Dear design office,

We build CNC machining centres that run three shifts, and need an AC servo motor with a timing pulley for the feed axis. We expect to take 3,000 a year.

The motor should give 6 kW at 1000 rpm: 57 N m continuously, 135 N m at peak and up to 2000 rpm, from a 200 V three-phase drive. The belt loads the shaft with 1760 N at the pulley's middle, with 590 N of thrust, both continuous. Bearings should last 30,000 hours at 1000 rpm. The axis is horizontal and needs no holding brake.

It bolts to our 180 mm square servo face: pilot 114.3 h6, four M12 bolts on a 200 mm circle. The shaft end must be 42 h6, 110 mm long, with a 12 mm key and an M16 centre thread, because some machines use other pulleys. The pulley has 24 grooves for an HTD 8M belt, cut 60 mm wide, whose middle runs 72 mm in front of the mounting face. The belt must not wander off.

There is room for 370 mm behind the face, 155 mm in front of it and 180 mm above the axis, our plugs not counted. Nothing may be wider than the flange. The motor may weigh 50 kg and is lifted in by hoist.

It lives among chips, oil and coolant at up to 40 °C, with no water or air supply for cooling. We need IP67 with the plugs on, except at the shaft opening.

Our cables end in MIL-DTL-5015 plugs: 32-17 for power (A, B, C phases, D earth) and 20-29 for position (H 5 V, G 0 V, C and D serial pair, J shield). The drive expects 131,072 counts a turn.

Our fitters must be able to change the position sensor without taking the motor apart.

Regards,
Head of machine design

**Design reasoning**

## What the belt does to the shaft

The pulley's pitch diameter is 24 × 8/π = 61.1 mm. At 57 N m the teeth therefore pull 57/0.03056 = 1865 N, and at 135 N m 4.4 kN. The first figure is already above the 1760 N in the brief, before any slack-side tension. I design for 1760 N continuous, check strength at 4.4 kN and report the conflict below.

The pulley's middle is 72 mm in front of the flange face. With bearings centred 19.5 and 272 mm behind it, the front one carries 1760 × 344/252.5 = 2400 N.

## Getting 57 N m inside a 180 mm square

Coolant and chips rule out a fan, so heat leaves through a finned frame and the flange. The frame's bore of 164 mm leaves room for a stator bore of 100 mm. Over a 190 mm stack the magnets' 98 mm circle encloses 1.43 litres, so the gap must carry 57/(2 × 0.00143) = 20 kPa of shear, and 47 kPa at peak.

| Choice | Taken | Rejected, and why |
|---|---|---|
| Rotor | Surface magnets | Cage rotor: with about half the unventilated shear, the stack nears 380 mm, over the 370 mm allowed for everything |
| Stator | Star of teeth in a separate yoke | One-piece sheet: a ready-wound coil cannot pass the tooth tips. Twelve loose teeth: the 0.7 mm gap would hang on twelve joints |
| Front bearing | 6209, 85 mm outside | 6309, 100 mm outside: no room for cap screws inside the 114.3 pilot |
| Position disc | On its own small bearings | Directly on the motor shaft: heat moves it further than its gap |

## Coils from outside, yoke last

Twelve teeth, 14 mm wide, are tied at the bore by 0.6 mm bridges. Each coil has 20 turns of 2.2 mm wire and slides over its tooth from outside; the yoke then closes the ring. Two parallel paths share 44 A, so the wire carries 22/3.8 = 5.8 A/mm². Copper loss is about 3 × 44² × 0.064 Ω = 370 W hot. I estimate a winding rise of 100 K; hence class 200 enamel and aramid wraps.

The yoke is 0.25 mm larger than the frame's bore. Cold, the frame's wall carries up to 0.25/164 × 70 GPa = 107 MPa. At 110 °C aluminium has outgrown steel by 0.17 mm and 0.08 mm remains. Even with the wall under the fins, about 4.3 mm, taken all round, that holds some 2000 N m against 135. No key is needed.

## Magnets that stay on and run smoothly

Two rows of eight magnets sit on an 84 mm core. Twelve slots and eight poles cog every 15°, so the rows stand 7.5° apart. At 2000 rpm a 126 g magnet pulls outward with about 250 N. The 0.3 mm glass band sees 8 × 250/(2π)/(0.3 × 94.5) = 11 MPa; such tape bears hundreds.

## Shaft, bearings and pulley

The 6209 is fixed and takes the thrust; the rear 6206 floats against a wave washer. Both sit in steel liners, because an aluminium seat would loosen when warm. With a 35.1 kN rating and an equivalent load of 2.5 kN, the 6209 lasts about 45,000 hours at 1000 rpm.

The shaft's weakest loaded section is the 42.5 mm circlip groove. At 4.4 kN it carries 4420 × 82/7536 = 48 MPa nominal bending, or 72 MPa with belt tension at 1.5 times the pull. The groove's notch can treble that; fatigue must be worked out to DIN 743 before release.

The pulley is clamped between a spacer and an end collar; the key carries the torque. It has 67 mm between its guide flanges. The standard key and small pulley leave only 1.8 mm between keyway and belt grooves, and 1.2 mm at the end necks. Both walls must be checked for repeated 135 N m before release.

## A 0.2 mm optical gap on a shaft that grows

From the fixed bearing to the disc is 292 mm. If the motor warms by 80 K, frame and shaft differ by 292 × 80 × 11 × 10⁻⁶ = 0.26 mm, more than the gap between disc and reticle. The encoder therefore has its own shaft, housing and preloaded bearings. A flat spring lets the housing follow the motor shaft but not turn. The disc's 2048 lines, interpolated 64 times, give 131,072 counts.

## Materials and processes at 3,000 a year

| Pieces | Material | Process | What it asks of the shape |
|---|---|---|---|
| Frame | Aluminium 6063-T6 | Extruded, sawn, bored | One section throughout; fins along the axis |
| Front and rear brackets | Aluminium A356 | Gravity die cast, turned | 2° draft, ribs, machined seats |
| Cap, socket box, encoder cover and housing | Aluminium A380 | Die cast, machined | Thin drafted walls |
| Three laminations, 1.14 million of each | M400-50A, 0.5 mm | One progressive die | Rotor, star and yoke nest in one strip; half-shear pegs |
| Shaft | Steel C45 | Turned, milled, ground | Centres at both ends |
| Bearing liners, spacer, collar | Steel C45 | Turned | Bearing seats sized after shrinking in |
| Pulley | Steel C45 | Turned, broached, milled | Necks with lips to roll over |
| Guide flanges | Steel DC01 | Stamped, dished | Uniform thickness |
| Balance rings, encoder shaft and spacer | Stainless 303 | Turned | Round forms |
| Encoder mount | Stainless 301 | Laser cut | Flat |
| End insulators, dust ring | PPS-GF40, PBT-GF30 | Injection moulded | Even walls, draft |
| Gaskets | FKM | Die cut | Flat sheet, squeezed to a metal stop |
| Slot liners | Aramid paper | Die cut, folded | Straight folds |

Bearings, magnets, sockets, optics, O-rings and screws are bought.

With bare machined corners, the brackets and encoder cover would cut a fitter's hands. The flange face, the pilot's bore and the rim inside the encoder cover are therefore chamfered by 0.5 mm, and the face under the encoder socket by 0.3 mm. A brush breaks the other machined edges of these three pieces by 0.2 to 0.4 mm; the model draws those sharp.

## Leads and sealing

Three 8 mm² phase leads run from the power socket through a grommet to the rear coil ends. They lie in loops, so the socket can be lifted 50 mm for soldering. Earth has its own lug on the frame. The socket's 80 A contacts carry 44 A continuously and 110 A only in bursts. O-rings seal both brackets and flat gaskets seal the box, cover and sockets. The shaft passes the cap with 0.5 mm of radial gap and no oil seal. Only the 6209's own seals keep coolant out there: if your belt space is wet, the cap needs one.

## Building it and opening it again

1. Fit the coils and yoke, connect and varnish, then lower the stator into the frame at 150 °C.
2. Build the rotor with the front bracket on it, and guide both in from the front.
3. Add the rear bracket, socket box and encoder, then the pulley set.

To change the encoder, the fitter removes the cover, unplugs one connector and undoes two mount screws and one central screw. A box spanner on the encoder shaft sets the new zero.

## Check against the brief

| Target | Verdict |
|---|---|
| 57 and 135 N m, 2000 rpm on 200 V | To be tested; estimates are 44 A, 110 A and 184 V |
| 40 °C, no cooling supply | To be tested; winding estimated at 140 °C. The encoder's temperature must still be worked out: its connector stands only 85 °C |
| 1760 N and 590 N for 30,000 h | Met for fatigue: 45,000 h, or about 37,000 h when the wave washer's 120 N adds to the thrust; grease life to be tested |
| The same life with 57 N m held through the belt | Missed: at 1.5 times the tooth pull, 2800 N, about 13,000 h. If your axis really runs so for long spells, this pulley must get 39 grooves before release, for 1.5 × 57/0.0497 = 1720 N, and the driven one must grow in step: does it, and is there room? The model still has 24 grooves |
| Flange, shaft end and plugs | Met: 114.3 h6, four 13.5 mm holes on 200 mm; 42 h6 × 110, 12 mm key, M16; 32-17 and 20-29 |
| 24 grooves, 60 mm belt, middle at 72 mm | Met; 67 mm between flanges |
| 370 behind, 155 in front, 180 above | Met: 334, 137 and 162 mm |
| No wider than the flange | Met; frame 178 mm |
| 50 kg, lifted by hoist | Met: 41 kg, two M8 lifting threads; a DIN 580 eye bolt in each carries 95 kg at 45° |
| IP67 except at the shaft | To be tested |
| 131,072 counts | 2048 × 64 fits, but the interpolator and serial driver aren't in the model yet: which protocol does your drive use? Accuracy to be tested |
| Sensor change | Met: both brackets stay on. But 370 − 334 = 36 mm is too little to draw off the cover and use the spanner: may the motor be unbolted first? |
| No brake | Met; none fitted |

Weak spots:

- The end bolt may take only 60 N m. That is about 19 kN on 124 mm² of shaft shoulder, or 150 MPa, about half of C45's yield; the label must state the torque.
- There is no winding sensor; the drive must infer overload from current. Can yours? If not, the winding must get a thermistor.
- Only their screws locate the socket box and encoder mount.
- Yoke, code disc and end insulators have little lead-in; fixtures must guide them.
- An inside corner of the end insulator is still sharp; it must be rounded before the mould is cut.

design.py (build123d, millimetres) builds the pieces and their assembly, and ends with product, the parts list, where each made piece names the folder of its shop programs. Its other words: bodies: what moves as one, the first standing still; joins: how the copies of a body hold; joints: a tree, each at 0 in the pose drawn; flexible: thin and springy; cables: drawn only; order: each copy with the way it comes from, and how far; show: about six seconds of the product at work; stands: false if it is held, hung or bolted down; mounted: what a wall, door or bench holds; part_of: the larger machine; in_place: wound, tied or threaded where it sits; yearly: how many are made in a year; spec: the ratings, loads, sizes and flows of such a product; drives: what moves each axis; tolerances: datums, sizes and fits that matter, by piece. Part 1 of 3:

FILE: design.py
"""AC servo motor, 6 kW at 1000 rpm, 180 mm flange, with a timing pulley.

Motor axes: z runs back along the shaft from the flange face, x points up, y to the right.
A size that ends in _AT is a distance behind the flange face.
"""

import functools
import math

from build123d import *


# Threads: pitch of the metric coarse series
PITCH = {2: 0.4, 2.5: 0.45, 3: 0.5, 4: 0.7, 5: 0.8, 8: 1.25, 10: 1.5, 16: 2}
CLEAR = {2: 2.4, 2.5: 2.9, 3: 3.4, 4: 4.5, 5: 5.5, 10: 11}
LEAD_IN = 0.5
PRESS = 0.06  # of the core on the shaft, on the diameter: H7/s6
SLIP, SPIGOT_PLAY = 0.04, 0.1  # play of a small seat and of a large spigot, on the diameter

# Seals
CORD = 2  # O-ring cord
GROOVE_W, GROOVE_DEPTH, GROOVE_FROM = 3, 1.5, 1.5  # on each spigot, from its root
GASKET_T, GASKET_SET, GASKET_PLAY = 1, 0.8, 0.1  # free, squeezed until metal meets metal, and clear of that stop
STOP_W = 1.1  # of the rims that stop on metal inside a gasket
SEAL_WASHERS, SEAL_WASHER_T = {3: (3.6, 7.5), 4: (4.5, 7)}, 1  # bore, outside; under the sockets' screws

# Front bracket: the 180 servo flange, with a 114.3 pilot
FLANGE, FLANGE_R, FLANGE_T, LUG_T, LUG_CUTTER_R = 180, 30, 18, 16.5, 5
MOUNT_PCD, MOUNT_HOLE = 200, 13.5
PILOT_D, PILOT_H, PILOT_BORE = 114.3, 3.2, 107.5
RECESS_D, RECESS_DEPTH = 153, 1.5
FRONT_HUB_D = 122
TROUGH_D, TROUGH_FLOOR, TROUGH_RIBS, TROUGH_RIB_T = 150, 9, 8, 5
CAST_DRAFT, CAST_FILLET, RIB_FILLET = 2, 3, 2
SPIGOT_H = 7
BOLT, BOLT_L, BOLT_XY = 10, 30, (78.5, 46)  # four at each end, turned 90 degrees from each other
BOLT_SINK_D, BOLT_SINK_DEPTH, BOLT_THREAD = 17.5, 11, 25
DOWEL_D, DOWEL_L, DOWEL_OUT, DOWEL_HOLE, DOWEL_XY = 4, 10, 3, 4.2, (78.5, -46)

# Bearing cap, inside the pilot; it clamps the fixed bearing from the flange's side
CAP_D, CAP_FRONT, CAP_BACK, CAP_HOLE = 106.5, -2.5, 7, 46
CAP_DISH_D, CAP_FLOOR, CAP_WEB_T, CAP_DRAFT = 74, 1.5, 3.5, 6
CAP_POCKET_BAND, CAP_POCKET_SPAN, CAP_POCKET_DEPTH, CAP_POCKET_R = (39.5, 49.5), (5, 33), 5.5, 2  # radii; degrees to each side of a rib
CAP_PCD, CAP_SCREW, CAP_SCREW_L, CAP_SINK_D, CAP_SINK_DEPTH = 94, 5, 12, 9.5, 5.2

# Frame
FRAME_END_AT = 282
FRAME_L = FRAME_END_AT - FLANGE_T
FRAME_W, LAND_W, TUBE_D, FRAME_EDGE_R = 178, 109, 175, 1
FRAME_BORE = 162  # in front of the stator's shoulder
STRIP_W, SLOT_W = 57.4, 4.3
FIN_PITCH, FIN_SLOTS, FIN_ROOT_D, FIN_DEPTH = 8.8, 10, 173, 12.5  # the stator's shrink puts 110 MPa on the wall under the fins
RIB_PITCH, RIB_DEPTH = 1.7, 0.3
LAND_RIBS, LAND_RIB_FROM, SHELF_RIBS, SHELF_RIB_FROM = 9, 34, 11, 69.1
LIFT, LIFT_THREAD, LIFT_SINK_D, LIFT_Y, LIFT_AT = 8, 14, 10, 46.5, (110.5, 161)  # for DIN 580 M8 eye bolts
LABEL_W, LABEL_L, LABEL_R, LABEL_AT = 26, 36, 1.5, 110
FILM_T = 0.25

# Stator: a star of twelve teeth takes ready-wound coils from outside, and a yoke is shrunk over it
STATOR_D, STATOR_BORE = 164, 100
STATOR_SHRINK = 0.25  # with frame and stack at 110 C, 0.08 are left: they hold some 2000 N m, or 24 kN along the frame
SHEET_T, SHEETS = 0.5, 380
PEG_D, PEG_H, PEG_FIT = 2, 0.25, 0.02  # half-shear pegs, which the die presses into the next sheet of each stack
STACK_AT, STACK_L = 56, SHEETS * SHEET_T
STACK_END_AT = STACK_AT + STACK_L
TEETH, TOOTH_W, TOOTH_FROM, TOOTH_TO, TOOTH_PEG_R = 12, 14, 53.3, 71.3, 62
TOOTH_SEAT, TOOTH_FIT = 1.5, 0.03  # each tooth's bevelled end sits so deep in the yoke, and is tight by the die's clearance
MOUTH_W, MOUTH_H, MOUTH_BRIDGE, SLOT_R = 3, 1.2, 0.6, 0.6  # the bridges tie the teeth together and shut the slots
YOKE_PEG_PCD, YOKE_NOTCH_D = 155, 3  # the notch clocks the stator on the fixture that lowers it into the frame
CUFF_L, EAR_L, LAP_W, FILM_PLAY = 3, 12.5, 6, 0.05  # of the slot liners; cuffs and ears reach so far past the stack
INSULATOR_D, INSULATOR_BORE, INSULATOR_T, GUARD_H, MOULD_DRAFT = 108.4, 101.5, 1.5, 12.5, 1
SADDLE_TO, TONGUE_L, TONGUE_PLAY = 71, 2, 0.1
COPPER_D, ENAMEL_T = 2.2, 0.045  # IEC 60317-13, grade 2, class 200
WIRE_D, WIRE_PITCH, WIRE_TOP = COPPER_D + 2 * ENAMEL_T, 2.35, 69.8
LAYERS = (7, 7, 6)  # turns in each layer
LAYER_LIFT = 1.5  # at the rear a layer climbs over the one below in two such steps
START_TAIL, FINISH_TAIL = 27, 24
START_X, START_JOG = WIRE_TOP + WIRE_PITCH, 6.5  # the start tail steps outward, past the upper layers
WIRE_SIDE = TOOTH_W / 2 + FILM_PLAY + FILM_T + WIRE_D / 2
STATOR_TURN = -math.degrees(math.atan2(WIRE_SIDE, START_X))  # brings one start tail under the socket

# Rotor, eight poles in two staggered rows
POLES, STAGGER = 8, 7.5
CORE_D, CORE_BORE, CORE_HOLE_D, CORE_HOLE_PCD, CORE_PEG_PCD = 84, 48, 9, 66, 58
CORE_RIB_W, CORE_RIB_H, PUNCH_R = 1.6, 1, 0.25
CORE_KEY_W, CORE_KEY_DEPTH, CORE_KEY_PLAY = 8, 3, 0.1
MAGNET_T, MAGNET_CROWN_R, MAGNET_PLAY = 7, 20.5, 0.1
MAGNET_END_PLAY = 0.5  # each half of the core may come out a sheet short
MAGNET_L = STACK_L / 2 - MAGNET_END_PLAY
MAGNET_CROWN_X = CORE_D / 2 + MAGNET_T - MAGNET_CROWN_R
BAND_T = 0.3
BALANCE_D, BALANCE_T, BALANCE_HOLES, BALANCE_HOLE_D, BALANCE_PCD = 92, 8, 8, 6, 74
BALANCE_BORE = CORE_BORE - 0.02  # shrunk on; at 115 C the stainless ring has lost 0.025 of its 0.08
BALANCE_RELIEF_D, BALANCE_RELIEF = 62, 0.5  # clears the last sheet's pegs

# Bearings: bore, outside, width
FRONT_BEARING, FRONT_BEARING_AT = (45, 85, 19), 10  # 6209, the fixed one: 45,000 hours under the rated shaft loads
REAR_BEARING, REAR_BEARING_AT = (30, 62, 16), 264  # 6206, floating
ENCODER_BEARING = (10, 19, 5)  # 6800
BALL_PLAY = 0.03
HUB_AT = FRONT_BEARING_AT + FRONT_BEARING[2]
FRONT_LINER_D, FRONT_LINER_FIT = 105, 0.15  # the bracket at 100 C takes 0.08 of it
FRONT_LINER_BORE = FRONT_BEARING[1] + 0.01  # the middle of H6; sized last, after the liner is shrunk in
FRONT_LIP_D, FRONT_LIP_T, FRONT_LINER_FLANGE = 78, 3, 112
CAP_PINCH = 0.2  # the liner stops so far short of the cap, which therefore clamps the outer ring
FRONT_LINER_AT = CAP_BACK + CAP_PINCH
FRONT_LINER_L = HUB_AT + FRONT_LIP_T - FRONT_LINER_AT
REAR_WAVE = dict(outside=61.6, bore=52.3, t=0.7, high=2.8)  # 5.54 high when free, 120 N as fitted
ENCODER_WAVE = dict(outside=18.6, bore=15.3, t=0.25, high=1)  # 1.9 high when free, 25 N as fitted
SHAFT_CLIP = dict(groove=42.5, t=1.75, lug=6.7, back=4.7, hole=2.5, wide=5, gap=5.6)  # DIN 471 45 x 1.75
ENCODER_CLIP = dict(groove=9.6, t=1, lug=3.3, back=1.8, hole=1.5, wide=3, gap=2.4)  # DIN 471 10 x 1
CLIP_PLAY = 0.1
CORE_SEAT_END_AT = 260  # leaves the rear balance ring room to follow the stack's height

# Shaft: end 42 h6 x 110 with a DIN 6885 keyway and an M16 centre thread
SHAFT_D, SHAFT_TIP_AT, SHAFT_SHOULDER_AT, SHAFT_TAIL_AT = 42, -113, -3, 290
SHAFT_COLLAR_D, SHAFT_REAR_D, SHAFT_TAIL_D = 54, 36, 20
SEAT_FIT = 0.01  # over size under the bearings, k5, and under size at the end, h6
KEY_W, KEY_H, KEY_L, KEYWAY_L, KEYWAY_DEPTH, HUB_KEYWAY, KEYWAY_AT = 12, 8, 70, 90, 5, 3.3, -106  # the key ends at the spacer
END_BOLT, END_BOLT_L, END_THREAD = 16, 35, 32
CENTRE_D, NOSE_CENTRE_D = 19.5, 8.4  # mouths of the 60 degree centres
NOSE_D, NOSE_L, NOSE_SCREW, NOSE_SCREW_L, NOSE_THREAD = 7, 7, 4, 45, 18  # seat of the encoder shaft

# Pulley: ISO 13050 H8M, 24 grooves
GROOVES, PULLEY_D, PULLEY_AT, PULLEY_L = 24, 59.75, -108, 72
BELT_GROOVE_R, BELT_GROOVE_DEPTH, TOOTH_TIP_R = 2.7, 3.55, 0.9
PULLEY_STEP_D, PULLEY_STEP_L, PULLEY_LIP = 52.5, 2.5, 0.6
GUIDE_D, GUIDE_T, GUIDE_FLAT_D, GUIDE_FLARE, GUIDE_PLAY = 70, 1.5, 60, 9, 0.1
SPACER_D, SPACER_EDGE, SPACER_L = 50, 0.3, SHAFT_SHOULDER_AT - PULLEY_AT - PULLEY_L
COLLAR_D, COLLAR_L, COLLAR_CUP, COLLAR_HOLE, COLLAR_EDGE = 50, 13, 6, 17, 1.5
SLEEVE_PLAY = 0.1  # of spacer and collar on the shaft

# Rear bracket; z = 0 is the frame's end
REAR_T, PAD_T, PAD_W = 5.5, 7.5, 16.5
PAD_AT = FRAME_END_AT + PAD_T
REAR_SPIGOT_BORE, REAR_HUB_D, REAR_HUB_L, REAR_HOLE = 154, 80, 19, 21
LINER_D, LINER_FIT, LINER_FLOOR, LINER_HOLE = 68, 0.12, 1.5, 50  # a cup, shrunk in at H7/u6, so that it stays tight in the hot bracket
LINER_BORE = REAR_BEARING[1] + 0.02  # the middle of G6, so that the bearing floats; sized last, after the cup is shrunk in
REAR_FLOOR = REAR_BEARING_AT + REAR_BEARING[2] + REAR_WAVE["high"] + LINER_FLOOR - FRAME_END_AT
LINER_L = REAR_HUB_L + REAR_FLOOR
COVER_PAD_D, COVER_SPIGOT_D, COVER_SPIGOT_BORE, COVER_SPIGOT_H = 142, 82, 64, 6  # the pad seals the cover whichever way it is turned
COVER_BOSS_W, COVER_BOSS_H = 11, 6

# Socket box
BOX_AT, BOX_W, BOX_R, BOX_H, BOX_DRAFT = 234, 57.5, 4.5, 48.8, 0.8
BOX_WALL, BOX_ROOF, BOX_ROOM_R, BOX_ROOM_DRAFT = 4.2, 4.3, 2, 1.3
BOX_RIM, BOX_RIM_R, BOX_GASKET_W = 52.6, 3.6, 58.9  # the rim stands bare on the frame and earths box and socket
WINDOW_W, WINDOW_R, WINDOW_FRONT, WINDOW_BACK = 27, 4.5, 5, 24  # for the leads, from the box's middle
GROMMET_T, GROMMET_DEEP, GROMMET_SKIRT, GROMMET_SKIRT_FROM, GROMMET_BARB = 1, 6.8, 8.6, 15, 0.6
EARTH_SCREW, EARTH_SCREW_L, EARTH_XY = 5, 10, (-8, -18)
EARTH_WASHERS = ((10, 1), (9.2, 1.2))  # plain and spring washer: outside, thickness
LUG_PALM_W, LUG_PALM_T, LUG_TUBE, LUG_BORE, LUG_BARREL, LUG_REACH = 9.5, 1.7, 6, 4, 8, 15

# Sockets to MIL-DTL-5015: MS3102 32-17P for power, 20-29P for the encoder
POWER = dict(flange=57.15, t=3.4, screws=44.45, screw=4, shell=50.8, bore=44, high=21, back=47, deep=10, pin=5.7, pin_h=16, cup=8)
SIGNAL = dict(flange=38.1, t=3.2, screws=29.36, screw=3, shell=31.75, bore=26, high=16, back=28.5, deep=8, pin=1.6, pin_h=11, cup=5)
INSERT_UP, SHELL_KEY = 2, 2
INSERT_RIB, INSERT_RIB_L = 0.6, 3  # collars that hold the insert and the pins
PIN_SPACING = 13.8
POWER_PINS = {name: (i * PIN_SPACING / 2, j * PIN_SPACING / 2) for name, i, j in (("A", 1, -1), ("B", -1, -1), ("C", -1, 1), ("D", 1, 1))}  # clockwise from the key
SIGNAL_RINGS = ((9.2, "ABCDEFGHJKLM"), (4.4, "NPRST"))  # radius, pins clockwise from the key
POWER_SCREW_L = 60  # through the box into the frame
SIGNAL_SCREW_L = 10

# Encoder cover
COVER_AT, COVER_END_AT, SIGNAL_AT = PAD_AT, 334, 313
COVER_L = COVER_END_AT - COVER_AT
COVER_D, COVER_WALL, COVER_EDGE_R, COVER_SEAT_L, COVER_DRAFT = 89, 3, 5, 7, 1
COVER_FOOT, COVER_FOOT_R, COVER_FOOT_T = 84, 6, 4.8
COVER_BULGE = 0.5  # room round the gasket; the foot's corners stand on the bracket
COVER_SCREW, COVER_SCREW_L, COVER_SCREWS_APART = 4, 12, 72
RISER_X, RISER_W, RISER_ROOF, RISER_STOCK, TUNNEL_W, TUNNEL_R = 68, 40, 4.2, 1.6, 34, 1.5
RISER_EDGE = 0.4  # width of the chamfers round the socket's face; wider ones would reach under its gasket

# Encoder
MOUNT_AT, MOUNT_T = PAD_AT + COVER_SPIGOT_H, 0.3
MOUNT_W, MOUNT_R, MOUNT_BORE = 44, 2, 29
MOUNT_BEAM_W, MOUNT_SLIT_W, MOUNT_SLIT_L, MOUNT_NECK_W = 1, 1, 38, 8
MOUNT_EAR_W, MOUNT_EAR_FROM, MOUNT_EAR_R, MOUNT_SET = 16, 28, 40, 12  # the slots let it turn 12 degrees
MOUNT_SCREW, MOUNT_SCREW_L, MOUNT_INNER_R, MOUNT_OUTER_R = 3, 5, 26, 36
HOUSING_AT, HOUSING_D, HOUSING_T = 308, 60, 3  # its back face
HOUSING_HUB_D, HOUSING_L, HOUSING_LIP_D, HOUSING_LIP = 25, 16, 17, 1.5
HOUSING_SEAT_D = ENCODER_BEARING[1] + 0.03  # the outer rings are bonded while the wave washer presses them apart
HOUSING_POST_D, HOUSING_BOSS_D, HOUSING_BOSS_L = 6.5, 6, 7
PRELOAD_BORE, PRELOAD_D, PRELOAD_L = 16, ENCODER_BEARING[1] - SPIGOT_PLAY, 3  # the spacer between the outer rings
ENCODER_BEARING_AT = HOUSING_AT - HOUSING_L + HOUSING_LIP
PRELOAD_AT = ENCODER_BEARING_AT + ENCODER_BEARING[2]
ENCODER_BEARINGS_AT = (ENCODER_BEARING_AT, PRELOAD_AT + PRELOAD_L + ENCODER_WAVE["high"])
DETECTOR_T, DETECTOR_FROM, DETECTOR_R, DETECTOR_W = 1, 11.5, 28, 26
# The light goes from a point source through lens, disc and reticle to the sensor. It is parallel within 0.008 rad,
# so over the gap between the two chrome faces the shadow of the 0.058 pitch blurs by 0.002.
SENSOR, SENSOR_LEADS, RETICLE, RETICLE_GAP = (4.9, 3.9, 1.75), (0.4, 6, 0.25), (6, 5, 0.55), 0.2
RETICLE_AT = HOUSING_AT + DETECTOR_T + SENSOR[2]
DISC_AT, DISC_D, DISC_BORE, DISC_T, TRACK_R = RETICLE_AT + RETICLE[2] + RETICLE_GAP, 44, 12, 1, 19
DISC_SEAT_D, DISC_SEAT_T, DISC_NECK_D = 20, 2, 12.5
HEX_AF, HEX_L, HEX_END_AT, HEX_SINK_D, HEX_SINK_DEPTH = 10, 5, 323.5, 7.5, 4.5  # behind the main board, for a box spanner with the screw's key through it
DUST_H, DUST_WALL, DUST_POST_D = 8, 1.5, 5.8
BRIDGE_W, BRIDGE_T, TOWER_D, TOWER_FROM = 10, 1.8, 9, 5.5
LENS_D, LENS_CLEAR, LENS_EDGE, LENS_BULGE, LENS_FOCUS, LENS_SEAT = 6, 5.4, 1.5, 0.96, 8.4, 7.7  # the focus is measured from the flat face, the seat from the housing
LED_D, LED_H, LED_FLANGE_D, LED_FLANGE_T, LED_CHIP, LED_LEAD_L, LED_LEAD_Y = 4.7, 2.4, 5.4, 0.3, 0.7, 2, 1.27  # TO-46; can and chip stand so far before the flange
TOWER_TO = LENS_SEAT + LENS_FOCUS + LED_CHIP
BOARD_AT, BOARD_T, BOARD_HOLE, BOARD_LED_HOLE = HOUSING_AT + DUST_H, 1.6, 13, 10
BOARD_SCREW, BOARD_SCREW_L, BOARD_SCREW_R, BOARD_SCREW_HOLE = 2.5, 16, 26, 2.7
DETECTOR_SCREW, DETECTOR_SCREW_L, DETECTOR_SCREW_XY, DETECTOR_HOLE = 2, 4, (-15.5, 9.5), 2.2
DETECTOR_DOWEL, DETECTOR_DOWEL_L, DETECTOR_DOWEL_OUT, DETECTOR_DOWEL_XY, DETECTOR_DOWEL_HOLE = 2, 6, 2, (-15, 5.3), 2.05
BOARD_PLUG_XY, BOARD_PLUG_H, BOARD_PLUG_PITCH, LED_PADS_X = (12, 0), 8, 2, -10.5
HEADER, HEADER_WALL = (4.5, 11.9, 6), 0.5  # JST PH, five ways
RIBBON_X, RIBBON_Y, RIBBON_PITCH, RIBBON_WAYS = -23.5, 8.5, 1.27, 4  # two ribbons between the boards


def slope(length, degrees):
    return length * math.tan(math.radians(degrees))


def polar(radius, degrees):
    return radius * math.cos(math.radians(degrees)), radius * math.sin(math.radians(degrees))


def turned(point, degrees):
    return tuple(Vector(*point).rotate(Axis.Z, degrees))[: len(point)]


def square_of(x, y):
    return [(x, y), (-x, y), (-x, -y), (x, -y)]


def tap_drill(d):
    return {8: 6.8}.get(d, round(d - PITCH[d], 2))


def drill_depth(d, thread):
    return thread + 2 * PITCH[d]


BOLTS = [turned(BOLT_XY, 90 * k) for k in range(4)]
MOUNT_HOLES = [polar(MOUNT_PCD / 2, 45 + 90 * k) for k in range(4)]
CAP_SCREWS = [polar(CAP_PCD / 2, 45 + 90 * k) for k in range(4)]
TOOTH_PEGS = [polar(TOOTH_PEG_R, 360 * k / TEETH) for k in range(TEETH)]
YOKE_PEGS = [polar(YOKE_PEG_PCD / 2, 360 * k / TEETH) for k in range(1, TEETH, 2)]
CORE_PEGS = [polar(CORE_PEG_PCD / 2, STAGGER / 2 + 360 * (k + 0.5) / POLES) for k in range(0, POLES, 2)]
COVER_SCREWS = square_of(COVER_SCREWS_APART / 2, COVER_SCREWS_APART / 2)
BOARD_SCREWS = [polar(BOARD_SCREW_R, 120 * k) for k in range(3)]
DETECTOR_SCREWS = [(DETECTOR_SCREW_XY[0], s * DETECTOR_SCREW_XY[1]) for s in (1, -1)]
DETECTOR_DOWELS = [(DETECTOR_DOWEL_XY[0], s * DETECTOR_DOWEL_XY[1]) for s in (1, -1)]
MOUNT_INNER = [(0, s * MOUNT_INNER_R) for s in (1, -1)]
MOUNT_OUTER = [(s * MOUNT_OUTER_R, 0) for s in (1, -1)]
SIGNAL_PINS = {name: polar(r, -360 * (k + 0.5) / len(names)) for r, names in SIGNAL_RINGS for k, name in enumerate(names)}
RIBBONS = [[(RIBBON_X, s * (RIBBON_Y + (k - (RIBBON_WAYS - 1) / 2) * RIBBON_PITCH)) for k in range(RIBBON_WAYS)] for s in (1, -1)]
LIFTS = [(-LIFT_Y, LIFT_AT[0]), (LIFT_Y, LIFT_AT[1])]
CAP_THREAD, COVER_THREAD, MOUNT_THREAD = 9, 9.5, 5.5


def socket_screws(size):
    return square_of(size["screws"] / 2, size["screws"] / 2)


def half_section(*corners):
    """The section of a round piece; each corner is (diameter, z) or (diameter, z, radius)."""
    with BuildSketch(Plane.XZ) as section:
        Polygon(*[(c[0] / 2, c[1]) for c in corners], align=None)
        for d, z, radius in (c for c in corners if len(c) == 3):
            fillet(section.vertices().sort_by_distance((d / 2, z))[0], radius)
    return section.sketch


def sleeve_section(bore, outside, length, edge=LEAD_IN):
    e = 2 * edge
    return half_section((bore + e, 0), (outside - e, 0), (outside, edge), (outside, length - edge), (outside - e, length), (bore + e, length), (bore, length - edge), (bore, edge))


def plain_spigot(d, root, length):
    """The outside of a spigot, from the root to the tip; length has a sign."""
    d -= SPIGOT_PLAY
    return [(d, root), (d, root + length - math.copysign(LEAD_IN, length)), (d - 2 * LEAD_IN, root + length)]


def spigot_line(d, root, length):
    """The same with an O-ring groove."""
    foot, *tip = plain_spigot(d, root, length)
    near, far = (root + math.copysign(z, length) for z in (GROOVE_FROM, GROOVE_FROM + GROOVE_W))
    floor = d - 2 * GROOVE_DEPTH
    return [foot, (foot[0], near), (floor, near), (floor, far), (foot[0], far), *tip]


@functools.cache
def tapped(d, thread):
    """A blind tapped hole, from z = 0 down."""
    with BuildPart() as hole:
        revolve(half_section((0, 0), (d, 0), (d, -thread), (tap_drill(d), -thread), (tap_drill(d), -drill_depth(d, thread)), (0, -drill_depth(d, thread))), Axis.Z)
    return hole.part


def from_front(points, z):
    return [Location((x, y, z), (180, 0, 0)) for x, y in points]


def from_back(points, z):
    return [Location((x, y, z)) for x, y in points]


def on_top(x, z):
    """A plane on the upper side, with its x to the right and its y to the rear."""
    return Plane(origin=(x, 0, z), x_dir=(0, 1, 0), z_dir=(1, 0, 0))


def cross_outline(across, radius):
    """Four lands on a tube: the outline that frame and brackets share."""
    with BuildSketch() as outline:
        Rectangle(across, LAND_W)
        Rectangle(LAND_W, across)
        Circle(TUBE_D / 2)
        fillet(outline.vertices(), radius)
    return outline.sketch


def window_outline(more=0):
    with BuildSketch() as window:
        with Locations((0, (WINDOW_FRONT + WINDOW_BACK) / 2)):
            RectangleRounded(WINDOW_W + 2 * more, WINDOW_BACK - WINDOW_FRONT + 2 * more, WINDOW_R + more)
    return window.sketch


# ---- Housing


def ripple(count):
    """The round grooves between fine ribs, along y, under a face at x = 0 that looks toward +x."""
    half = count * RIB_PITCH / 2
    with BuildSketch() as grooves:
        with BuildLine():
            wave = [(-RIB_DEPTH / 2, RIB_PITCH * (k + 0.5) / 2 - half) for k in range(2 * count)]
            arc = TangentArc((0, -half), wave[0], tangent=(0, 1))
            for point in [*wave[1:], (0, half)]:
                arc = TangentArc(arc @ 1, point, tangent=arc % 1)
            Polyline((0, half), (1, half), (1, -half), (0, -half))
        make_face()
    return grooves.sketch


def frame_profile():
    """The extruded section, without its bore."""
    top, groove_y = FRAME_W / 2, (STRIP_W + SLOT_W) / 2
    with BuildSketch() as profile:
        add(cross_outline(FRAME_W, FRAME_EDGE_R))
        floor = math.sqrt((TUBE_D / 2) ** 2 - groove_y**2)
        with Locations(*square_of(top, groove_y)):  # the grooves beside the smooth strip
            SlotOverall(2 * (top - floor), SLOT_W, mode=Mode.SUBTRACT)
        for k in range(FIN_SLOTS):  # side fins; they stop short of the bolt
            x = FIN_PITCH * (k - 3.5)
            depth = min(top - math.sqrt((FIN_ROOT_D / 2) ** 2 - x**2), FIN_DEPTH)
            with Locations((x, top), (-x, -top)):
                SlotOverall(2 * depth, SLOT_W, rotation=90, mode=Mode.SUBTRACT)
        for height, first, count in ((top, LAND_RIB_FROM, LAND_RIBS), (LAND_W / 2, SHELF_RIB_FROM, SHELF_RIBS)):
            with PolarLocations(0, 2):
                with Locations(*[(height, side * (first + count * RIB_PITCH / 2)) for side in (1, -1)]):
                    add(ripple(count), mode=Mode.SUBTRACT)
    return profile.sketch


def make_frame():
    shoulder, top = STACK_AT - FLANGE_T, FRAME_W / 2
    mouth = 2 * LEAD_IN
    with BuildPart() as frame:
        extrude(frame_profile(), amount=FRAME_L)
        revolve(half_section((0, 0), (FRAME_BORE + 2 * mouth, 0), (FRAME_BORE, mouth), (FRAME_BORE, shoulder), (STATOR_D, shoulder), (STATOR_D, FRAME_L - mouth), (STATOR_D + 2 * mouth, FRAME_L), (0, FRAME_L)), Axis.Z, mode=Mode.SUBTRACT)
        with Locations(*from_front(BOLTS, 0), *from_back(BOLTS, FRAME_L)):
            add(tapped(BOLT, BOLT_THREAD), mode=Mode.SUBTRACT)
        with Locations(*from_front([DOWEL_XY], 0), *from_back([DOWEL_XY], FRAME_L)):
            Hole(DOWEL_D / 2, DOWEL_L - DOWEL_OUT + 1)
        with Locations(on_top(top, -FLANGE_T)):
            with Locations(*LIFTS):
                add(tapped(LIFT, LIFT_THREAD), mode=Mode.SUBTRACT)
                Cone(LIFT / 2, LIFT_SINK_D / 2, (LIFT_SINK_D - LIFT) / 2, align=(Align.CENTER, Align.CENTER, Align.MAX), mode=Mode.SUBTRACT)
        under_box, through = on_top(top, BOX_AT - FLANGE_T), 13
        with BuildSketch(under_box):
            add(window_outline())
            with Locations(*socket_screws(POWER)):
                Circle(POWER["screw"] / 2)
            with Locations(EARTH_XY):
                Circle(EARTH_SCREW / 2)
        extrude(amount=-through, mode=Mode.SUBTRACT)
    return frame.part


def front_bracket_body():
    """The front bracket as turned, before its holes."""
    hub_foot, hub_h, trough_h = FRONT_HUB_D, HUB_AT - TROUGH_FLOOR, FLANGE_T + SPIGOT_H - TROUGH_FLOOR
    hub_foot += 2 * slope(hub_h, CAST_DRAFT)
    trough_foot = TROUGH_D - 2 * slope(trough_h, CAST_DRAFT)
    seat, rim = FRONT_LINER_D, -PILOT_H
    with BuildPart() as bracket:
        with BuildSketch():
            RectangleRounded(FLANGE, FLANGE, FLANGE_R)
        extrude(amount=FLANGE_T, taper=CAST_DRAFT)
        Cylinder(RECESS_D / 2, FLANGE_T, align=(Align.CENTER, Align.CENTER, Align.MIN), mode=Mode.SUBTRACT)
        chamfer(bracket.edges().group_by(Axis.Z)[0], LEAD_IN)  # both edges of the flange face, for the fitter's hands
        revolve(half_section(
            (seat, FRONT_LINER_AT), (PILOT_BORE, FRONT_LINER_AT), (PILOT_BORE, rim + LEAD_IN), (PILOT_BORE + 2 * LEAD_IN, rim),
            (PILOT_D - 2 * LEAD_IN, rim), (PILOT_D, rim + LEAD_IN), (PILOT_D, RECESS_DEPTH), (RECESS_D, RECESS_DEPTH), (RECESS_D, FLANGE_T),
            *spigot_line(FRAME_BORE, FLANGE_T, SPIGOT_H), (TROUGH_D, FLANGE_T + SPIGOT_H), (trough_foot, TROUGH_FLOOR, CAST_FILLET),
            (hub_foot, TROUGH_FLOOR, CAST_FILLET), (FRONT_HUB_D, HUB_AT), (seat + 2 * LEAD_IN, HUB_AT), (seat, HUB_AT - LEAD_IN)), Axis.Z)
        with BuildSketch(Plane.XY.offset(TROUGH_FLOOR)):
            with PolarLocations((FRONT_HUB_D + TROUGH_D) / 4, TROUGH_RIBS):
                Rectangle((TROUGH_D - FRONT_HUB_D) / 2 + 2, TROUGH_RIB_T)
        extrude(amount=LUG_T - TROUGH_FLOOR, taper=CAST_DRAFT)
        fillet([e for e in bracket.edges(Select.NEW) if (e @ 0.5).Z < LUG_T - LEAD_IN], RIB_FILLET)
    return bracket.part


def make_front_bracket():
    with BuildPart() as bracket:
        add(front_bracket_body())
        with BuildSketch(Plane.XY.offset(LUG_T)) as seats:  # seats for the mounting bolts
            with Locations(*square_of(FLANGE / 2, FLANGE / 2)):
                Rectangle(FLANGE - LAND_W, FLANGE - LAND_W)
            Circle(TUBE_D / 2, mode=Mode.SUBTRACT)
            fillet(seats.vertices(), LUG_CUTTER_R)
        extrude(amount=FLANGE_T - LUG_T, mode=Mode.SUBTRACT)
        with Locations(*MOUNT_HOLES):
            Hole(MOUNT_HOLE / 2)
        with Locations(*from_front(BOLTS, 0)):
            CounterBoreHole(CLEAR[BOLT] / 2, BOLT_SINK_D / 2, BOLT_SINK_DEPTH)
        with Locations((*DOWEL_XY, FLANGE_T)):
            Hole(DOWEL_HOLE / 2, DOWEL_OUT + LEAD_IN)
    return bracket.part


def rear_bracket_body(stock=0):
    """The rear bracket as turned, before its holes; stock raises its pads."""
    rise, spigot_foot = PAD_T - REAR_T, REAR_SPIGOT_BORE - 2 * slope(SPIGOT_H, 5 * CAST_DRAFT)
    top, dish = PAD_T + COVER_SPIGOT_H, COVER_SPIGOT_BORE - 2 * slope(COVER_SPIGOT_H, 5 * CAST_DRAFT)
    with BuildPart() as pads:
        with BuildSketch(Plane.XY.offset(REAR_T)):
            with PolarLocations(0, 4):
                with Locations((BOLT_XY[0] - PAD_W / 2 - rise, BOLT_XY[1] - PAD_W / 2 - rise)):
                    RectangleRounded(2 * PAD_W, 2 * PAD_W, 3 * rise, align=(Align.MIN, Align.MIN))
            Circle(COVER_PAD_D / 2 + rise)
        extrude(amount=rise + stock, taper=45)
        Cylinder(FRAME_W, REAR_T, align=(Align.CENTER, Align.CENTER, Align.MIN))
    with BuildPart() as bracket:
        extrude(cross_outline(FRAME_W, 2 * FRAME_EDGE_R), amount=PAD_T + stock, taper=CAST_DRAFT)
        add(pads.part, mode=Mode.INTERSECT)
        revolve(half_section(*spigot_line(STATOR_D, 0, -SPIGOT_H), (REAR_SPIGOT_BORE, -SPIGOT_H), (spigot_foot, 0, CAST_FILLET), (spigot_foot - 4 * CAST_FILLET, 0), (spigot_foot - 4 * CAST_FILLET, 1), (STATOR_D - SPIGOT_PLAY, 1)), Axis.Z)
        revolve(half_section(*plain_spigot(COVER_SPIGOT_D, PAD_T, COVER_SPIGOT_H), (0, top), (0, PAD_T)), Axis.Z)
        revolve(half_section((0, 0), (0, -REAR_HUB_L), (REAR_HUB_D, -REAR_HUB_L), (REAR_HUB_D + 2 * slope(REAR_HUB_L, CAST_DRAFT), 0, CAST_FILLET), (REAR_HUB_D + 4 * CAST_FILLET, 0), (REAR_HUB_D + 4 * CAST_FILLET, 1), (0, 1)), Axis.Z)
        with BuildSketch():  # bosses for the cover's screws, tied to the hub
            with PolarLocations(0, 4, 45):
                SlotCenterPoint((REAR_HUB_D / 2 + COVER_BOSS_W / 2, 0), (math.hypot(*COVER_SCREWS[0]), 0), COVER_BOSS_W)
        extrude(amount=-COVER_BOSS_H, taper=CAST_DRAFT)
        fillet([e for e in bracket.edges(Select.NEW) if (e @ 0.5).Z > LEAD_IN - COVER_BOSS_H], RIB_FILLET)
        revolve(half_section(
            (0, -REAR_HUB_L), (LINER_D + 2 * LEAD_IN, -REAR_HUB_L), (LINER_D, LEAD_IN - REAR_HUB_L), (LINER_D, REAR_FLOOR), (REAR_HOLE, REAR_FLOOR), (REAR_HOLE, PAD_T),
            (dish, PAD_T, CAST_FILLET / 2), (COVER_SPIGOT_BORE, top - LEAD_IN), (COVER_SPIGOT_BORE + 2 * LEAD_IN, top), (0, top)), Axis.Z, mode=Mode.SUBTRACT)
    return bracket.part


def make_rear_bracket():
    with BuildPart() as bracket:
        add(rear_bracket_body())
        with Locations(*BOLTS):
            Hole(CLEAR[BOLT] / 2)
        with Locations(*from_back(COVER_SCREWS, PAD_T)):
            add(tapped(COVER_SCREW, COVER_THREAD), mode=Mode.SUBTRACT)
        with Locations(*from_back(MOUNT_OUTER, PAD_T + COVER_SPIGOT_H)):
            add(tapped(MOUNT_SCREW, MOUNT_THREAD), mode=Mode.SUBTRACT)
        with Locations(*from_front([DOWEL_XY], 0)):
            Hole(DOWEL_HOLE / 2, DOWEL_OUT + LEAD_IN)
    return bracket.part


def make_bearing_liner():
    outside, floor, e = LINER_D + LINER_FIT, LINER_L - LINER_FLOOR, 2 * LEAD_IN
    with BuildPart() as liner:
        revolve(half_section(
            (LINER_BORE + e, 0), (outside - e, 0), (outside, LEAD_IN), (outside, LINER_L - LEAD_IN), (outside - e, LINER_L),
            (LINER_HOLE, LINER_L), (LINER_HOLE, floor), (LINER_BORE, floor), (LINER_BORE, LEAD_IN)), Axis.Z)
    return liner.part


def make_front_liner():
    """A steel seat for the fixed bearing, with a lip behind the outer ring and a flange behind the bracket's hub."""
    outside, floor, e = FRONT_LINER_D + FRONT_LINER_FIT, FRONT_LINER_L - FRONT_LIP_T, 2 * LEAD_IN
    with BuildPart() as liner:
        revolve(half_section(
            (FRONT_LINER_BORE + e, 0), (outside - e, 0), (outside, LEAD_IN), (outside, floor), (FRONT_LINER_FLANGE, floor), (FRONT_LINER_FLANGE, FRONT_LINER_L - LEAD_IN),
            (FRONT_LINER_FLANGE - e, FRONT_LINER_L), (FRONT_LIP_D, FRONT_LINER_L), (FRONT_LIP_D, floor), (FRONT_LINER_BORE, floor), (FRONT_LINER_BORE, LEAD_IN)), Axis.Z)
        with Locations(*from_front(CAP_SCREWS, 0)):
            add(tapped(CAP_SCREW, CAP_THREAD), mode=Mode.SUBTRACT)
    return liner.part


def bearing_cap_body():
    """The cap as turned, before its screw holes; z = 0 is the flange face."""
    web, (inner, outer), (first, last) = CAP_FLOOR + CAP_WEB_T, CAP_POCKET_BAND, CAP_POCKET_SPAN
    with BuildPart() as pocket:
        with BuildSketch(Plane.XY.offset(CAP_FRONT)) as mouth:
            Circle(outer)
            Circle(inner, mode=Mode.SUBTRACT)
            Polygon((0, 0), polar(CAP_D, first), polar(CAP_D, last), align=None, mode=Mode.INTERSECT)
            fillet(mouth.vertices(), CAP_POCKET_R)
        extrude(amount=CAP_POCKET_DEPTH, taper=CAP_DRAFT)
        fillet(pocket.edges().group_by(Axis.Z)[-1], CAP_POCKET_R / 2)
    with BuildPart() as sink:  # a cored seat for a screw's head
        revolve(half_section((0, 0), (CAP_SINK_D, 0, LEAD_IN), (CAP_SINK_D + slope(CAP_SINK_DEPTH, CAP_DRAFT), CAP_SINK_DEPTH), (0, CAP_SINK_DEPTH)), Axis.Z)
    with BuildPart() as cap:
        revolve(half_section(
            (CAP_HOLE, CAP_FLOOR), (CAP_DISH_D - 2 * slope(CAP_FLOOR - CAP_FRONT, CAP_DRAFT), CAP_FLOOR, CAST_FILLET / 2), (CAP_DISH_D, CAP_FRONT),
            (CAP_D - 2 * slope(CAP_BACK - CAP_FRONT, CAST_DRAFT), CAP_FRONT, LEAD_IN), (CAP_D, CAP_BACK), *plain_spigot(FRONT_BEARING[1], CAP_BACK, FRONT_BEARING_AT - CAP_BACK),
            (FRONT_LIP_D, FRONT_BEARING_AT), (FRONT_LIP_D - 2 * slope(FRONT_BEARING_AT - web, CAP_DRAFT), web, CAST_FILLET / 2), (CAP_HOLE, web)), Axis.Z)
        for start in (0, -first - last):
            with PolarLocations(0, 4, start):
                add(pocket.part, mode=Mode.SUBTRACT)
        with Locations(*from_front(CAP_SCREWS, CAP_FRONT + CAP_SINK_DEPTH)):
            add(sink.part, mode=Mode.SUBTRACT)
    return cap.part


def make_bearing_cap():
    with BuildPart() as cap:
        add(bearing_cap_body())
        with Locations(*CAP_SCREWS):
            Hole(CLEAR[CAP_SCREW] / 2)
    return cap.part


def make_label():
    with BuildPart() as label:
        with BuildSketch():
            RectangleRounded(LABEL_W, LABEL_L, LABEL_R)
        extrude(amount=FILM_T)
    return label.part


# ---- Stator


def lamination(outline, pegs):
    """A sheet with a pit under each peg. The die pierces the first sheet of a stack instead, to part it from the last"""
    with BuildPart() as sheet:
        extrude(outline, amount=SHEET_T)
        with Locations(*from_back(pegs, SHEET_T)):
            Cylinder(PEG_D / 2, PEG_H, align=(Align.CENTER, Align.CENTER, Align.MIN))
        with Locations(*from_front(pegs, 0)):
            Hole((PEG_D - PEG_FIT) / 2, PEG_H)
    return sheet.part


def slot_outline():
    """One slot, between the tooth on +x and the next."""
    half = 180 / TEETH
    mouth = [turned((STATOR_BORE / 2 + h, -MOUTH_W / 2), half) for h in (MOUTH_BRIDGE, MOUTH_H)]
    side, floor = [*mouth, (TOOTH_FROM, TOOTH_W / 2), (TOOTH_TO, TOOTH_W / 2)], (TOOTH_TO, slope(TOOTH_TO, half))
    other = [turned((x, -y), 2 * half) for x, y in side]
    with BuildSketch() as slot:
        Polygon(*side, floor, *reversed(other), align=None)
        fillet([slot.vertices().sort_by_distance(corner)[0] for corner in (side[2], floor, other[2])], SLOT_R)
    return slot.sketch


def tooth_ends(fit=0):
    """The line on which the star is parted from the yoke."""
    side = [(TOOTH_TO, -TOOTH_W / 2), (TOOTH_TO + TOOTH_SEAT + fit, TOOTH_SEAT - TOOTH_W / 2)]
    end = [*side, *[(x, -y) for x, y in reversed(side)]]
    return [turned(corner, 360 * k / TEETH) for k in range(TEETH) for corner in end]


def make_stator_lamination():
    with BuildSketch() as star:
        Polygon(*tooth_ends(TOOTH_FIT), align=None)
        Circle(STATOR_BORE / 2, mode=Mode.SUBTRACT)
        with PolarLocations(0, TEETH):
            add(slot_outline(), mode=Mode.SUBTRACT)
    return lamination(star.sketch, TOOTH_PEGS)


def make_yoke_lamination():
    with BuildSketch() as yoke:
        Circle((STATOR_D + STATOR_SHRINK) / 2)
        Polygon(*tooth_ends(), align=None, mode=Mode.SUBTRACT)
        with PolarLocations(0, TEETH):
            add(slot_outline(), mode=Mode.SUBTRACT)
        with Locations((STATOR_D / 2, 0)):
            Circle(YOKE_NOTCH_D / 2, mode=Mode.SUBTRACT)
    return lamination(yoke.sketch, YOKE_PEGS)


def liner_line(out=0):
    """The liner's inner face round one side of a coil, from the leg with the ears to the lap that is glued onto it."""
    r = WIRE_D / 2 + out
    near, far = WIRE_TOP - (max(LAYERS) - 1) * WIRE_PITCH - r, WIRE_TOP + r
    low, high = WIRE_SIDE - r, WIRE_SIDE + (len(LAYERS) - 1) * WIRE_PITCH + r
    lap = high + FILM_T + FILM_PLAY
    return [(WIRE_TOP, high), (near, high), (near, low), (far, low), (far, lap), (WIRE_TOP - LAP_W, lap)]


def make_slot_liner():
    """Shuts one side of a coil in, against the iron and the next phase; its ears part the end turns. z = 0 is the stack's end."""
    (start, high), (near, _), *_ = liner_line()
    with BuildPart() as liner:
        with BuildSketch(Plane.XY.offset(-CUFF_L)):
            with BuildLine():
                for out in (0, FILM_T):
                    FilletPolyline(*liner_line(out), radius=WIRE_D / 2 + out)
                for end in (0, -1):
                    Line(liner_line()[end], liner_line(FILM_T)[end])
            make_face()
        extrude(amount=STACK_L + 2 * CUFF_L, dir=(0, 0, 1))
        with Locations((start, high, -EAR_L)):
            Box(start - near - WIRE_D, FILM_T, STACK_L + 2 * EAR_L, align=(Align.MAX, Align.MIN, Align.MIN))
    return liner.part


def saddles(wall=0):
    """An arch on each tooth's end, under the end turns; with a wall, the cores that hollow them."""
    radius, start, end = TOOTH_W / 2 - wall, TOOTH_FROM + wall, SADDLE_TO - wall
    with BuildPart() as saddle:
        with BuildSketch():
            with Locations((start, 0)):
                Rectangle(end - start, 2 * radius, align=(Align.MIN, Align.CENTER))
        extrude(amount=CUFF_L + TOOTH_W, taper=MOULD_DRAFT)
        with BuildSketch(Plane.YZ):
            SlotOverall(2 * (CUFF_L + radius), 2 * radius, rotation=90)
        extrude(amount=TOOTH_TO, mode=Mode.INTERSECT)
    return [place * saddle.part for place in PolarLocations(0, TEETH)]


def make_end_insulator():
    """A guard ring between end turns and rotor, with a saddle for each coil."""
    guard, lean = INSULATOR_D - 2 * INSULATOR_T, 2 * slope(GUARD_H, MOULD_DRAFT / 2)
    with BuildPart() as insulator:
        revolve(half_section((INSULATOR_BORE, 0), (INSULATOR_D, 0), (INSULATOR_D - lean, GUARD_H), (guard, GUARD_H), (guard - lean, INSULATOR_T, LEAD_IN), (INSULATOR_BORE, INSULATOR_T)), Axis.Z)
        add(saddles())
        add(saddles(INSULATOR_T), mode=Mode.SUBTRACT)
        with PolarLocations(INSULATOR_BORE / 2, 3, 180 / TEETH):  # tongues, which locate it in the slots
            Box(INSULATOR_T, MOUTH_W - TONGUE_PLAY, TONGUE_L, align=(Align.MIN, Align.CENTER, Align.MAX))
    return insulator.part


def coil_route():
    """The wire's straight runs in winding order, as (x, y, z of the turn that follows)."""
    rear, front = STACK_L + CUFF_L, -CUFF_L
    runs, place = [], 0
    for layer, turns in enumerate(LAYERS):
        y, way = WIRE_SIDE + layer * WIRE_PITCH, -1 if layer % 2 else 1
        for turn in range(turns):
            x = WIRE_TOP - place * WIRE_PITCH
            last = turn == turns - 1
            runs += [(x, y, front), (x, -y, rear + LAYER_LIFT * (2 * layer + last))]
            place += 0 if last else way
    return runs


def make_coil():
    runs = coil_route()
    z = STACK_L + CUFF_L
    with BuildPart() as coil:
        with BuildLine() as wire:
            start = Line((START_X, WIRE_SIDE, STACK_L + START_TAIL), (START_X, WIRE_SIDE, z + START_JOG))
            jog = TangentArc(start @ 1, ((START_X + WIRE_TOP) / 2, WIRE_SIDE, z + START_JOG / 2), tangent=start % 1)
            TangentArc(jog @ 1, (WIRE_TOP, WIRE_SIDE, z), tangent=jog % 1)
            for (x, y, end), (next_x, next_y, _) in zip(runs, runs[1:]):
                Line((x, y, z), (x, y, end))
                TangentArc((x, y, end), (next_x, next_y, end), tangent=(0, 0, end - z))
                z = end
            Line((*runs[-1][:2], z), (*runs[-1][:2], STACK_L + FINISH_TAIL))
        with BuildSketch(Plane.XY.offset(STACK_L + START_TAIL)):
            with Locations((START_X, WIRE_SIDE)):
                Circle(WIRE_D / 2)
        sweep(path=wire.wire())
    return coil.part

# ---- Rotor


def shaft_line():
    """The shaft's outside from tip to tail, as (diameter, z)."""
    front, rear, core = FRONT_BEARING[0] + SEAT_FIT, REAR_BEARING[0] + SEAT_FIT, CORE_BORE + PRESS
    clip, e = FRONT_BEARING_AT - SHAFT_CLIP["t"] - CLIP_PLAY, 2 * LEAD_IN
    seat_end, rear_end = CORE_SEAT_END_AT, REAR_BEARING_AT + REAR_BEARING[2] + LEAD_IN
    end = SHAFT_D - SEAT_FIT
    return [
        (end - 2 * e, SHAFT_TIP_AT), (end, SHAFT_TIP_AT + e), (end, SHAFT_SHOULDER_AT), (front - LEAD_IN, SHAFT_SHOULDER_AT), (front, SHAFT_SHOULDER_AT + e),
        (front, clip), (SHAFT_CLIP["groove"], clip), (SHAFT_CLIP["groove"], FRONT_BEARING_AT), (front, FRONT_BEARING_AT), (front, HUB_AT),
        (SHAFT_COLLAR_D, HUB_AT), (SHAFT_COLLAR_D, STACK_AT - BALANCE_T), (core, STACK_AT - BALANCE_T), (core, seat_end - e), (core - e, seat_end),
        (SHAFT_REAR_D, seat_end), (SHAFT_REAR_D, REAR_BEARING_AT), (rear, REAR_BEARING_AT), (rear, rear_end - LEAD_IN), (rear - e, rear_end),
        (SHAFT_TAIL_D, rear_end), (SHAFT_TAIL_D, SHAFT_TAIL_AT - LEAD_IN), (SHAFT_TAIL_D - e, SHAFT_TAIL_AT)]


CORE_KEYWAY = (STACK_AT - CORE_KEY_W + 2, CORE_SEAT_END_AT + CORE_KEY_W / 2)  # runs out at the rear


def make_shaft():
    with BuildPart() as shaft:
        revolve(half_section((0, SHAFT_TIP_AT), *shaft_line(), (0, SHAFT_TAIL_AT)), Axis.Z)
        with Locations(*from_front([(0, 0)], SHAFT_TIP_AT)):
            add(tapped(END_BOLT, END_THREAD), mode=Mode.SUBTRACT)
            CounterSinkHole(END_BOLT / 2, CENTRE_D / 2, END_BOLT, counter_sink_angle=60)
        with Locations((0, 0, SHAFT_TAIL_AT)):
            add(tapped(NOSE_SCREW, NOSE_THREAD), mode=Mode.SUBTRACT)
            CounterSinkHole(NOSE_D / 2, NOSE_CENTRE_D / 2, NOSE_L + 1, counter_sink_angle=60)
        with BuildSketch(on_top(SHAFT_D / 2, KEYWAY_AT + KEYWAY_L / 2)):
            SlotOverall(KEYWAY_L, KEY_W, rotation=90)
        extrude(amount=-KEYWAY_DEPTH, mode=Mode.SUBTRACT)
        with BuildSketch(on_top(CORE_BORE / 2 - CORE_KEY_DEPTH, sum(CORE_KEYWAY) / 2)):
            SlotOverall(CORE_KEYWAY[1] - CORE_KEYWAY[0], CORE_KEY_W, rotation=90)
        extrude(amount=2 * CORE_KEY_DEPTH, mode=Mode.SUBTRACT)
    return shaft.part


def core_outline():
    """The poles stand half the stagger off the key, so the same stack turned over makes the other row."""
    with BuildSketch() as core:
        Circle(CORE_D / 2)
        with PolarLocations(CORE_D / 2, POLES, (STAGGER + 360 / POLES) / 2):
            RectangleRounded(2 * CORE_RIB_H, CORE_RIB_W, PUNCH_R)
        with PolarLocations(CORE_HOLE_PCD / 2, POLES, STAGGER / 2):
            Circle(CORE_HOLE_D / 2, mode=Mode.SUBTRACT)
        Circle(CORE_BORE / 2, mode=Mode.SUBTRACT)
        with Locations((CORE_BORE / 2, 0)):
            RectangleRounded(2 * (CORE_KEY_DEPTH - 2 * CORE_KEY_PLAY), CORE_KEY_W - CORE_KEY_PLAY, 2 * PUNCH_R)
    return core.sketch


def make_rotor_lamination():
    return lamination(core_outline(), CORE_PEGS)


def make_magnet():
    with BuildPart() as magnet:
        with BuildSketch():
            with Locations((MAGNET_CROWN_X, 0)):
                Circle(MAGNET_CROWN_R)
            Circle(CORE_D / 2, mode=Mode.SUBTRACT)
            with PolarLocations(CORE_D / 2, 2, -180 / POLES, 720 / POLES):
                Rectangle(CORE_D / 2, CORE_RIB_W + 2 * MAGNET_PLAY, mode=Mode.SUBTRACT)
            Polygon((0, 0), polar(CORE_D, -180 / POLES), polar(CORE_D, 180 / POLES), align=None, mode=Mode.INTERSECT)
        extrude(amount=MAGNET_L)
    return magnet.part


def make_magnet_band():
    with BuildPart() as band:
        with BuildSketch():
            crowns = RegularPolygon(MAGNET_CROWN_X, POLES, mode=Mode.PRIVATE)
            offset(crowns, amount=MAGNET_CROWN_R + BAND_T, mode=Mode.ADD)
            offset(crowns, amount=MAGNET_CROWN_R, mode=Mode.SUBTRACT)
        extrude(amount=MAGNET_L)
    return band.part


def balance_ring_bore():
    """From the face that lies on the core, as (diameter, z)."""
    floor = BALANCE_T - BALANCE_RELIEF
    return [(BALANCE_RELIEF_D, BALANCE_T), (BALANCE_RELIEF_D, floor), (BALANCE_BORE + 2 * LEAD_IN, floor), (BALANCE_BORE, floor - LEAD_IN)]


def make_balance_ring():
    with BuildPart() as ring:
        revolve(sleeve_section(BALANCE_BORE, BALANCE_D, BALANCE_T), Axis.Z)
        revolve(half_section((0, BALANCE_T), *balance_ring_bore(), (0, BALANCE_T / 2)), Axis.Z, mode=Mode.SUBTRACT)
        with PolarLocations(BALANCE_PCD / 2, BALANCE_HOLES):  # take the balancing weights
            Hole(BALANCE_HOLE_D / 2)
    return ring.part


# ---- Pulley set


def pulley_section():
    with BuildSketch() as teeth:
        Circle(PULLEY_D / 2)
        with PolarLocations(PULLEY_D / 2 - BELT_GROOVE_DEPTH + BELT_GROOVE_R, GROOVES, 180 / GROOVES):
            Circle(BELT_GROOVE_R, mode=Mode.SUBTRACT)
        fillet([v for v in teeth.vertices() if math.hypot(v.X, v.Y) > PULLEY_D / 2 - 0.01 and abs(v.Y) > 0.01], TOOTH_TIP_R)
    return teeth.sketch


def pulley_with_ends(end):
    """The toothed body with a given rim at each end, as (diameter, distance from the end face)."""
    bore = [(SHAFT_D, LEAD_IN), (SHAFT_D + 2 * LEAD_IN, 0)]
    near = [*bore, *end]
    with BuildPart() as pulley:
        extrude(pulley_section().moved(Location((0, 0, PULLEY_STEP_L))), amount=PULLEY_L - 2 * PULLEY_STEP_L)
        Hole(SHAFT_D / 2 + 2 * LEAD_IN)
        revolve(half_section(*near, *[(d, PULLEY_L - z) for d, z in reversed(near)]), Axis.Z)
        with Locations((0, 0, PULLEY_L / 2)):
            Box(SHAFT_D / 2 + HUB_KEYWAY, KEY_W, 2 * PULLEY_L, align=(Align.MIN, Align.CENTER, Align.CENTER), mode=Mode.SUBTRACT)
    return pulley.part


def make_pulley():
    lip, under = PULLEY_STEP_D + 2 * PULLEY_LIP, PULLEY_STEP_L - GUIDE_T  # rolled over the guide flanges
    return pulley_with_ends([(PULLEY_STEP_D, 0), (lip, under / 2), (lip, under), (PULLEY_STEP_D, under)])


def guide_line(z):
    return [(PULLEY_STEP_D + GUIDE_PLAY, z), (GUIDE_FLAT_D, z), (GUIDE_D, z + slope((GUIDE_D - GUIDE_FLAT_D) / 2, GUIDE_FLARE))]


def make_guide_flange():
    with BuildPart() as flange:
        revolve(half_section(*guide_line(0), *reversed(guide_line(GUIDE_T))), Axis.Z)
    return flange.part


def make_spacer():
    with BuildPart() as spacer:
        revolve(sleeve_section(SHAFT_D + SLEEVE_PLAY, SPACER_D, SPACER_L, SPACER_EDGE), Axis.Z)
    return spacer.part


def make_end_collar():
    """A cup that reaches over the shaft's tip and bears on the pulley."""
    cup, floor, e = SHAFT_D + SLEEVE_PLAY, COLLAR_L - COLLAR_CUP, 2 * LEAD_IN
    with BuildPart() as collar:
        revolve(half_section(
            (COLLAR_HOLE + e, 0), (COLLAR_D - 2 * COLLAR_EDGE, 0), (COLLAR_D, COLLAR_EDGE), (COLLAR_D, COLLAR_L - LEAD_IN), (COLLAR_D - e, COLLAR_L),
            (cup + e, COLLAR_L), (cup, COLLAR_L - LEAD_IN), (cup, floor), (COLLAR_HOLE, floor), (COLLAR_HOLE, LEAD_IN)), Axis.Z)
    return collar.part


# ---- Socket box


def collar_d(size):
    """The rim round a socket's hole, on which its flange stops."""
    return size["back"] + 2 * LEAD_IN + 2 * STOP_W


def box_room(stock=0):
    """The inside of the box, open toward the frame, with the socket's hole; stock lengthens it at the foot."""
    inside, ceiling, hole = BOX_W - 2 * BOX_WALL, BOX_H - BOX_ROOF, POWER["back"] + 2 * LEAD_IN
    with BuildPart() as room:
        with BuildSketch(Plane.XY.offset(ceiling)):
            RectangleRounded(inside, inside, BOX_ROOM_R)
        extrude(amount=-ceiling - stock, taper=-BOX_ROOM_DRAFT)
        fillet(room.edges().group_by(Axis.Z)[-1], BOX_ROOM_R / 4)
        revolve(half_section((0, ceiling), (hole + 2 * slope(BOX_ROOF, 2 * BOX_ROOM_DRAFT), ceiling), (hole, BOX_H), (0, BOX_H)), Axis.Z)
    return room.part


def socket_box_body(stock=0):
    """The box as cast, before its holes and the step in its foot; z = 0 is the frame's strip."""
    roof = BOX_H - GASKET_SET
    with BuildPart() as box:
        with BuildSketch(Plane.XY.offset(roof)):
            RectangleRounded(BOX_W, BOX_W, BOX_R)
        extrude(amount=-roof - stock, taper=-BOX_DRAFT)
        with BuildSketch(Plane.XY.offset(roof)):
            Circle(collar_d(POWER) / 2)
        extrude(amount=GASKET_SET, taper=5)
        add(box_room(stock), mode=Mode.SUBTRACT)
    return box.part


def make_socket_box():
    with BuildPart() as box:
        add(socket_box_body())
        with BuildSketch():  # the gasket's step
            Rectangle(2 * BOX_W, 2 * BOX_W)
            RectangleRounded(BOX_RIM, BOX_RIM, BOX_RIM_R, mode=Mode.SUBTRACT)
        extrude(amount=GASKET_SET, mode=Mode.SUBTRACT)
        with Locations(*from_back(socket_screws(POWER), BOX_H)):
            Hole(CLEAR[POWER["screw"]] / 2, BOX_ROOF + BOX_ROOM_R)
    return box.part


def make_box_gasket():
    inside = BOX_RIM + 2 * GASKET_PLAY
    with BuildPart() as gasket:
        with BuildSketch():
            RectangleRounded(BOX_GASKET_W, BOX_GASKET_W, BOX_R + slope(BOX_H, BOX_DRAFT))
            RectangleRounded(inside, inside, BOX_RIM_R + GASKET_PLAY, mode=Mode.SUBTRACT)
        extrude(amount=GASKET_T)
    return gasket.part


def make_lead_grommet():
    """Lines the frame's window; behind the stack a skirt reaches down and catches under the wall."""
    with BuildPart() as grommet:
        extrude(window_outline(GROMMET_T), amount=GROMMET_T)
        extrude(window_outline(), amount=-GROMMET_SKIRT)
        with Locations((0, WINDOW_BACK, -GROMMET_SKIRT)):
            Box(WINDOW_W - 2 * WINDOW_R, 2 * GROMMET_BARB, GROMMET_T, align=(Align.CENTER, Align.CENTER, Align.MIN))
        with Locations((0, GROMMET_SKIRT_FROM, -GROMMET_DEEP)):
            Box(BOX_W, BOX_W, GROMMET_SKIRT, align=(Align.CENTER, Align.MAX, Align.MAX), mode=Mode.SUBTRACT)
        extrude(window_outline(-GROMMET_T), amount=GROMMET_SKIRT, both=True, mode=Mode.SUBTRACT)
    return grommet.part


def socket_gasket(size):
    with BuildPart() as gasket:
        with BuildSketch():
            RectangleRounded(size["flange"], size["flange"], (size["flange"] - size["screws"]) / 2)
            Circle(collar_d(size) / 2 + GASKET_PLAY, mode=Mode.SUBTRACT)
            with Locations(*socket_screws(size)):
                Circle(CLEAR[size["screw"]] / 2, mode=Mode.SUBTRACT)
        extrude(amount=GASKET_T)
    return gasket.part


def make_power_gasket():
    return socket_gasket(POWER)


def make_signal_gasket():
    return socket_gasket(SIGNAL)
